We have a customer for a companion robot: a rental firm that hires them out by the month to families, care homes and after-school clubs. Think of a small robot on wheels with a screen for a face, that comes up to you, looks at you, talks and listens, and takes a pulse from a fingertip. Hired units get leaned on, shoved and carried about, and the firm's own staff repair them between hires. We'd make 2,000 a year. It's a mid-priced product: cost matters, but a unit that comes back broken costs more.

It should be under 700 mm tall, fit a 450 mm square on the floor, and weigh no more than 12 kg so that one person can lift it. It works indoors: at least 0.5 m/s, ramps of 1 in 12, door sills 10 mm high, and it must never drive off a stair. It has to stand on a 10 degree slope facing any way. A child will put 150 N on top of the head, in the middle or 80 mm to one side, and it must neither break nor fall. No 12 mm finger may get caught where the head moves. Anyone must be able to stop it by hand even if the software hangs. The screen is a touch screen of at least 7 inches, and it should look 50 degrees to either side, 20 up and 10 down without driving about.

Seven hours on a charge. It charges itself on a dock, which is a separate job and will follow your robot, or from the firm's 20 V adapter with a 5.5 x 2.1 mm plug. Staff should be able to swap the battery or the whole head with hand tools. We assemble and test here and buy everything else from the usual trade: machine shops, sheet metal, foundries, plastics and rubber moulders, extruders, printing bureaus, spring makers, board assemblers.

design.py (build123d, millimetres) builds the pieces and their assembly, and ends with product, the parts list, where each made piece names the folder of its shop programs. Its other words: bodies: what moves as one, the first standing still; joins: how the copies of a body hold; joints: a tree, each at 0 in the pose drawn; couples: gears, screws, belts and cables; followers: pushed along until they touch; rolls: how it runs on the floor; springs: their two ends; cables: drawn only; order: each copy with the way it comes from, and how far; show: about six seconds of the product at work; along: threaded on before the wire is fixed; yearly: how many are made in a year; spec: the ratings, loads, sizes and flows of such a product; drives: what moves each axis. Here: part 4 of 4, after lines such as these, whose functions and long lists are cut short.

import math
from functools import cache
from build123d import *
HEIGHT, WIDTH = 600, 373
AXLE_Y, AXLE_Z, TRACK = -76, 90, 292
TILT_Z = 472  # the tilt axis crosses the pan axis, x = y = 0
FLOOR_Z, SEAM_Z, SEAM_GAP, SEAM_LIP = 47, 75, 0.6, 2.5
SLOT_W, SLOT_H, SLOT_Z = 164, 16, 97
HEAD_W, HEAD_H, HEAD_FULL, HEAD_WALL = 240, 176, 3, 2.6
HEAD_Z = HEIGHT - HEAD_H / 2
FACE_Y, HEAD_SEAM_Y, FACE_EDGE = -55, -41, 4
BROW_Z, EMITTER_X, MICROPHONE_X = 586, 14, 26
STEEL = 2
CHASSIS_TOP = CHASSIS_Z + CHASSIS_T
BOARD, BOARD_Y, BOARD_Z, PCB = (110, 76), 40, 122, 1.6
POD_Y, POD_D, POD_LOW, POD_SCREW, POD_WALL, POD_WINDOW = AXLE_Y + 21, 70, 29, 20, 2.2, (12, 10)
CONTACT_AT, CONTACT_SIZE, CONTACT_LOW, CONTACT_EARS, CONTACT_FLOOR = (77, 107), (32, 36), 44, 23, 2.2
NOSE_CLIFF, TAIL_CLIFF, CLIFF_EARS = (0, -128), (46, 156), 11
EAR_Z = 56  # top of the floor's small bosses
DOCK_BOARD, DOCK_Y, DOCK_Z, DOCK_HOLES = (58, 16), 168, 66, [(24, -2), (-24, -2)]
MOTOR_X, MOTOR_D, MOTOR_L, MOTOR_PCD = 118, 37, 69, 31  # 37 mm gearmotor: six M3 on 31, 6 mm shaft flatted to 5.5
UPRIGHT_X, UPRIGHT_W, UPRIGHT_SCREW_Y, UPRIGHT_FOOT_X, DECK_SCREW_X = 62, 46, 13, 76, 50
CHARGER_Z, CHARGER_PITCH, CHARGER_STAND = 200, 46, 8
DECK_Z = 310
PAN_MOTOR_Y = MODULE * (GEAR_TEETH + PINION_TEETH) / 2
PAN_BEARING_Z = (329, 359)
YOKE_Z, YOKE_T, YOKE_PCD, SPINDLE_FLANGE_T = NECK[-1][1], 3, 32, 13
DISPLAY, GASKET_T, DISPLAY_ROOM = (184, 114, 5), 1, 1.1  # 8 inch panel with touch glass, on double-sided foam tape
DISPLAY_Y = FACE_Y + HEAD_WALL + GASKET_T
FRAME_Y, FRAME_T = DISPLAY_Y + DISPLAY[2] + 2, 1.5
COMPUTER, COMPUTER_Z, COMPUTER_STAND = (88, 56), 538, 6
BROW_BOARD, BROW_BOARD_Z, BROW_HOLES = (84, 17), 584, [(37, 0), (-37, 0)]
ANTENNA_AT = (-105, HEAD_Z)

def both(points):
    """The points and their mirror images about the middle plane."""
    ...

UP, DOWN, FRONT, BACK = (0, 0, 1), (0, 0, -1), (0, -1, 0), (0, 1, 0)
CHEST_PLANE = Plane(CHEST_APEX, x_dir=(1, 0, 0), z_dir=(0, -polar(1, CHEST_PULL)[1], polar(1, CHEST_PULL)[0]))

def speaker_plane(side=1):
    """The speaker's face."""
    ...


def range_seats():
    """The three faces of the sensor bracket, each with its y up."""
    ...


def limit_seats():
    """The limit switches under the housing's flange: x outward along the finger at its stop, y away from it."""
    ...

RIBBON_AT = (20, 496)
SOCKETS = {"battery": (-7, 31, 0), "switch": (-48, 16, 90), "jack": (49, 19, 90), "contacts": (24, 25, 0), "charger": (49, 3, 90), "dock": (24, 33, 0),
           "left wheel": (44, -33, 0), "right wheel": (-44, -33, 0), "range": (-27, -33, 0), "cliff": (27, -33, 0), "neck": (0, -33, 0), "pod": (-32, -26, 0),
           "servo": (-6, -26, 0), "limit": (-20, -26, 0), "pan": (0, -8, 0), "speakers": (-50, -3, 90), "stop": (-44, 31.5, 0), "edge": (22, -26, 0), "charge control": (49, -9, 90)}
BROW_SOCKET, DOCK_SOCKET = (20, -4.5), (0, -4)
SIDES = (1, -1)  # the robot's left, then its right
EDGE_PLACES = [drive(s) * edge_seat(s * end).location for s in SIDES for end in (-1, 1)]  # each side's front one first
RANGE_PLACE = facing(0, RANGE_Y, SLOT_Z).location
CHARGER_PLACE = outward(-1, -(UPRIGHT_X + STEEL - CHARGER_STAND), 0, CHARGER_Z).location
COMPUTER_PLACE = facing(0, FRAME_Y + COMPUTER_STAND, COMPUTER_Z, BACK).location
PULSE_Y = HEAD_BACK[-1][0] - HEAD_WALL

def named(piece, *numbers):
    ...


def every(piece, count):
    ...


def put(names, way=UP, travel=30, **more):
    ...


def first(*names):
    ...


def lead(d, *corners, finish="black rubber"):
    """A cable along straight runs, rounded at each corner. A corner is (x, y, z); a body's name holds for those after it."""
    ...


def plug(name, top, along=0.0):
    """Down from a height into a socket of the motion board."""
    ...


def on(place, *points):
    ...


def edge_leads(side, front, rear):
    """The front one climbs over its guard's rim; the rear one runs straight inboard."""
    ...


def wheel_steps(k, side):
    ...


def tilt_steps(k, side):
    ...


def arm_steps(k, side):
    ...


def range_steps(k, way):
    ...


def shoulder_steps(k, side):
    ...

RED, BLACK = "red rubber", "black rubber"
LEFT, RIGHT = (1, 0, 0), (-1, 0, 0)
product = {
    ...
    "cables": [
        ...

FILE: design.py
        lead(2, *on(CHARGER_PLACE, (7, -19, 5), (7, -50, 5)), *plug("charge control", CHARGER_Z - 50)),
        lead(3, *on(CHARGER_PLACE, (-7, -19, 5), (-7, -42, 5)), *plug("charger", CHARGER_Z - 42, 2.5), finish=RED),
        lead(1.2, *plug("charger", 138, -3.75)[::-1], (UPRIGHT_FOOT_X, 32, 138), (UPRIGHT_FOOT_X, UPRIGHT_SCREW_Y + 5, 110), (UPRIGHT_FOOT_X, UPRIGHT_SCREW_Y + 5, CHASSIS_TOP + STEEL)),  # grounds the frame at a screw
        *(lead(2, (x, y + 4.9, CONTACT_LOW + 8), (x, y + 4.9, 139), *plug("contacts", 139, x / 60), finish=colour) for (x, y), colour in zip(both([CONTACT_AT]), (RED, BLACK))),
        *(lead(3.5, (s * (MOTOR_X - MOTOR_L), AXLE_Y, AXLE_Z), (s * 34, AXLE_Y, AXLE_Z), (s * 34, AXLE_Y, 145), *plug(name, 145)) for s, name in zip(SIDES, ("left wheel", "right wheel"))),
        *(lead(2, *on(RANGE_PLACE * seat, (0, 12.4, 3), (0, 41, 3)), *plug("range", SLOT_Z + 41, u)) for seat, u in zip(range_seats(), (2.2, 0, -2.2))),
        lead(2, (0, NOSE_CLIFF[1] + 9, EAR_Z + 0.5), (0, POD_Y - 7, EAR_Z + 0.5), (0, POD_Y - 7, 152), *plug("cliff", 152)),
        *(lead(2, (x, y + 9, EAR_Z + 0.5), (x, y + 17, EAR_Z + 0.5), (x, y + 17, 85), (x, 100, 150), (36 + x / 20, 20, 148), *plug("cliff", 148, x / 20)) for x, y in both([TAIL_CLIFF])),
        *edge_leads(1, *EDGE_PLACES[:2]), *edge_leads(-1, *EDGE_PLACES[2:]),
        *(lead(2, (s * (POD_D / 2 - 10.9), POD_Y, FLOOR_Z - 5), (s * 2.5, POD_Y, FLOOR_Z - 5), (s * 2.5, POD_Y, 148), *plug("pod", 148, s * 1.5)) for s in SIDES),
        lead(2.5, (DOCK_SOCKET[0], DOCK_Y + DOCK_SOCKET[1], DOCK_Z + PCB + 7), (DOCK_SOCKET[0], DOCK_Y + DOCK_SOCKET[1], 92), (SOCKETS["dock"][0], 100, 146), *plug("dock", 146)),
        lead(3, (0, PAN_MOTOR_Y, DECK_Z - 66), plug("pan", 0)[1]),
        *(lead(1.6, *on(seat, (0, 6.5, 0), (0, 24, 0)), (s * 52, 38, PAN_BEARING_Z[0] - 2.9), (s * 52, 38, 205), *plug("limit", 170, s)) for s, seat in zip(SIDES, limit_seats())),
        *(lead(2, *on(speaker_plane(s).location, (0, -16, -5.4), (0, -24, -22)), (s * 92, 48, 195), *plug("speakers", 170, s * 2)) for s in SIDES),
        lead(6, *plug("neck", 200)[::-1], (-3, 0, 270), "neck", (-3, 0, DECK_Z + 30), (-3, 0, YOKE_Z + 12), (-25, 6, TILT_Z + 8), "head", (-28, 12, COMPUTER_Z - 5), *on(COMPUTER_PLACE, (28, -5, 7))),
        *(lead(1.2, *plug("servo", 190, u)[::-1], (4 + u, 9, 230), (4 + u, 0, 280), "neck", (4 + u, 0, DECK_Z + 30), (4 + u, 0, TILT_Z - 10), finish=colour)
          for u, colour in ((-1.3, BLACK), (0, RED), (1.3, "orange rubber"))),
        lead(0.5, "head", (RIBBON_AT[0], DISPLAY_Y + DISPLAY[2], RIBBON_AT[1]), *on(COMPUTER_PLACE, (-20, RIBBON_AT[1] - COMPUTER_Z, 2.6), (-20, -27, 2.6)), finish="orange rubber"),
        lead(2, "head", (0, FRAME_Y, BROW_Z), (0, -22, BROW_Z), *on(COMPUTER_PLACE, (0, 24, 16.4), (0, 24, 6))),
        lead(2, "head", (BROW_SOCKET[0], FRAME_Y + PCB + 7, BROW_BOARD_Z + BROW_SOCKET[1]), (BROW_SOCKET[0], -22, BROW_BOARD_Z + BROW_SOCKET[1]), *on(COMPUTER_PLACE, (-20, 24, 16.4), (-20, 24, 6))),
        lead(2, "head", (0, PULSE_Y - 2, HEAD_Z), (0, 36, HEAD_Z), (-25, 24, 558), (70, 6, 562), (80, -8, 522), *on(COMPUTER_PLACE, (-31, 0, 28), (-31, 0, 6))),  # its loop lets the head shell stand 150 off
        lead(1.2, "head", (ANTENNA_AT[0], FACE_Y + HEAD_WALL + 0.5, ANTENNA_AT[1] + 14), (ANTENNA_AT[0], -22, ANTENNA_AT[1] + 14), *on(COMPUTER_PLACE, (38, 13, 16.4), (38, 13, PCB))),
    ],
    "order": [
        first("Bottom shell-1"), put(every("Hatch insert", 2), DOWN),
        put(every("Cliff sensor", 3), UP, 80), put(every("Cliff screw", 6)),
        *({"group": f"contact {k}", "steps": [first(f"Contact comb-{k}"), put(f"Contact block-{k}")]} for k in (1, 2)), put("@contact 1", UP, 80), put("@contact 2", UP, 80), put(every("Contact screw", 4)),
        {"put": ["Tail window-1"], "path": [[0, -5.5, 0], [0, 0, 70]]}, put("Dock board-1", UP, 60), put(every("Dock screw", 2)),
        {"group": "pod", "steps": [first("Pod-1"), put(every("Side sensor", 2))]}, put("@pod", DOWN), put(every("Pod screw", 2)),
        {"group": "chassis", "steps": [first("Chassis-1"), put(every("Weight dowel", 2)), put(every("Grommet", 2))]}, put("@chassis", UP, 80), put(every("Chassis screw", 6), DOWN, 40), put(["Castor plate-1", "Castor fork-1", "Castor wheel-1"], DOWN, 60), put(every("Castor screw", 4), DOWN, 70),
        put("Tail weight-1", UP, 60), put(every("Weight screw", 2), UP, 40),
        *wheel_steps(1, 1), *wheel_steps(2, -1), put(every("Bracket screw", 8)),
        {"group": "sensor bar", "steps": [first("Sensor bracket-1"), *(step for k, seat in enumerate(range_seats(), 1) for step in range_steps(k, Plane(RANGE_PLACE * seat).z_dir))]},
        put("@sensor bar", UP, 80), put(every("Sensor bracket screw", 2)), put("Motion board-1", UP, 80), put(every("Board screw", 4)),
        {"group": "left upright", "steps": [first("Upright-1"), put(named("Deck nut", 1, 3), DOWN), put(every("Charger standoff", 2), LEFT), put("Charger-1", RIGHT), put(every("Charger screw", 2), RIGHT)]},
        {"group": "right upright", "steps": [first("Upright-2"), put(named("Deck nut", 2, 4), DOWN)]},
        put("@left upright", UP, 140), put("@right upright", UP, 140), put(every("Upright screw", 4)),
        {"group": "deck", "steps": [first("Deck-1"), put(every("Pan housing nut", 4), DOWN), put(["Pan motor-1", "Pan motor shaft-1"], DOWN), put(every("Pan motor screw", 2)), put("Pan pinion-1")]}, put("@deck", UP, 80), put(every("Deck screw", 4)),
        # a tube through the open lower seat backs the upper bearing's inner ring while the spindle is pressed in; the lower bearing follows, pushed by its outer ring
        {"group": "pan unit", "steps": [first("Pan housing-1"), put(["Pan bearing outer-2", "Pan bearing inner-2"]), put("Spindle-1", UP, 70), put(["Pan bearing outer-1", "Pan bearing inner-1"], DOWN, 40),
                                        put("Yoke dowel-1"), put("Pan gear-1", DOWN), put("Circlip-1", DOWN), put("Cable liner-1", UP, 140),
                                        *(put([f"Limit switch-{k}", f"Limit lever-{k}"], DOWN) for k in (1, 2)), put(every("Limit screw", 4), DOWN)]},
        put("@pan unit", UP, 40), put(every("Pan housing screw", 4), UP, 70), put("Neck cover-1", UP, 170),
        {"group": "body", "steps": [first("Body shell-1"), put(every("Shell insert", 6), DOWN), put(every("Cover insert", 2), BACK), put("Front window-1", BACK), put("Chest loop-1", CHEST_PLANE.z_dir, 60), put("Chest panel-1", CHEST_PLANE.z_dir, 60)]},
        put("@body", UP, 380), put(every("Shell screw", 6), DOWN, 60), put("Hub cap-1", LEFT), put("Hub cap-2", RIGHT), *shoulder_steps(1, 1), *shoulder_steps(2, -1),
        {"group": "cover", "steps": [first("Service cover-1"), put("Main switch-1", BACK), put("Charging socket-1", BACK), put("Socket nut-1", FRONT), put("Stop button-1", BACK, 40), put("Button nut-1", FRONT, 40)]},
        put("@cover", BACK, 50), put(every("Cover screw", 2), BACK),
        {"group": "right arm", "steps": [first("Tilt arm-2"), put("Spring peg-1", LEFT)]},
        {"group": "frame", "steps": [first("Head frame-1"), put(every("Frame stud", 4) + every("Computer standoff", 4), FRONT), put("Computer-1", BACK), put(every("Computer screw", 4), BACK), put(every("Display pad", 2), FRONT)]},
        {"group": "brow", "steps": [first("Brow board-1"), put("Camera-1", FRONT), put(every("Microphone boot", 2), FRONT)]},
        {"group": "face", "steps": [first("Bezel-1"), put("Brow window-1", FRONT), put("Antenna-1", BACK), put("Display gasket-1", BACK), put("Display-1", BACK), put("@brow", BACK), put(every("Brow screw", 2), BACK),
                                    put("@frame", BACK), put(every("Frame screw", 4), BACK)]},
        # the head is built and tried on the bench; with its shell off, three screws and two plugs free it whole, and the body shell lifts after it
        {"group": "head", "steps": [first("Yoke-1"), put(every("Servo standoff", 4), LEFT), put("Spring post-1", LEFT), put(named("Cup nut", 1, 2), RIGHT), put(named("Cup nut", 3, 4), LEFT),
                                    put("Neck collar-1", DOWN, 60), put(every("Collar screw", 2), UP, 70), *tilt_steps(1, 1), *tilt_steps(2, -1),
                                    {"put": ["Tilt servo-1", "Tilt servo output-1"], "path": [[-9, 0, 0], [0, 0, 60]]}, put(every("Servo screw", 4), RIGHT, 20),
                                    put("Tilt stop-1", RIGHT, 125), put(every("Stop clip", 2), BACK), *arm_steps(1, 1), *arm_steps(2, -1),
                                    put("@face", FRONT, 60), put(every("Frame nut", 4), BACK), put("Balancing spring-1"), put(every("Spring screw", 2), RIGHT)]},
        put("@head", UP, 60), put(every("Yoke screw", 3), UP, 70),
        {"group": "back of head", "steps": [first("Head shell-1"), put("Pulse sensor-1", FRONT)]}, put("@back of head", BACK, 110), put(every("Head screw", 4), BACK, 70),
        {"group": "battery", "steps": [first("Battery-1"), put("Battery pad-1"), put("Battery plug-1")]}, put("@battery", DOWN, 90), put("Battery hatch-1", DOWN), put(every("Hatch screw", 2), DOWN),
    ],
    "show": [{"move": {"roll": 260, "tilt": 10}, "seconds": 1.1}, {"move": {"pan": 55, "tilt": 22}, "seconds": 1}, {"move": {"pan": -55}, "seconds": 1.9},
             {"move": {"pan": 0, "tilt": -13}, "seconds": 1}, {"move": {"roll": 0, "tilt": 0}, "seconds": 2.2}],
    "spec": {"size": [WIDTH, None, HEIGHT], "grams": 8000, "volts": 14.4, "watts": 16, "run_hours": 7,
             "loads": [{"on": "Head shell-1", "newtons": 150, "way": [0, 0, -1], "at": [x, HEAD_SEAM_Y + 2, z]} for x, z in ((0, HEIGHT - 1), (80, HEIGHT - 11))]},  # a child leans on its crown, or beside it
}
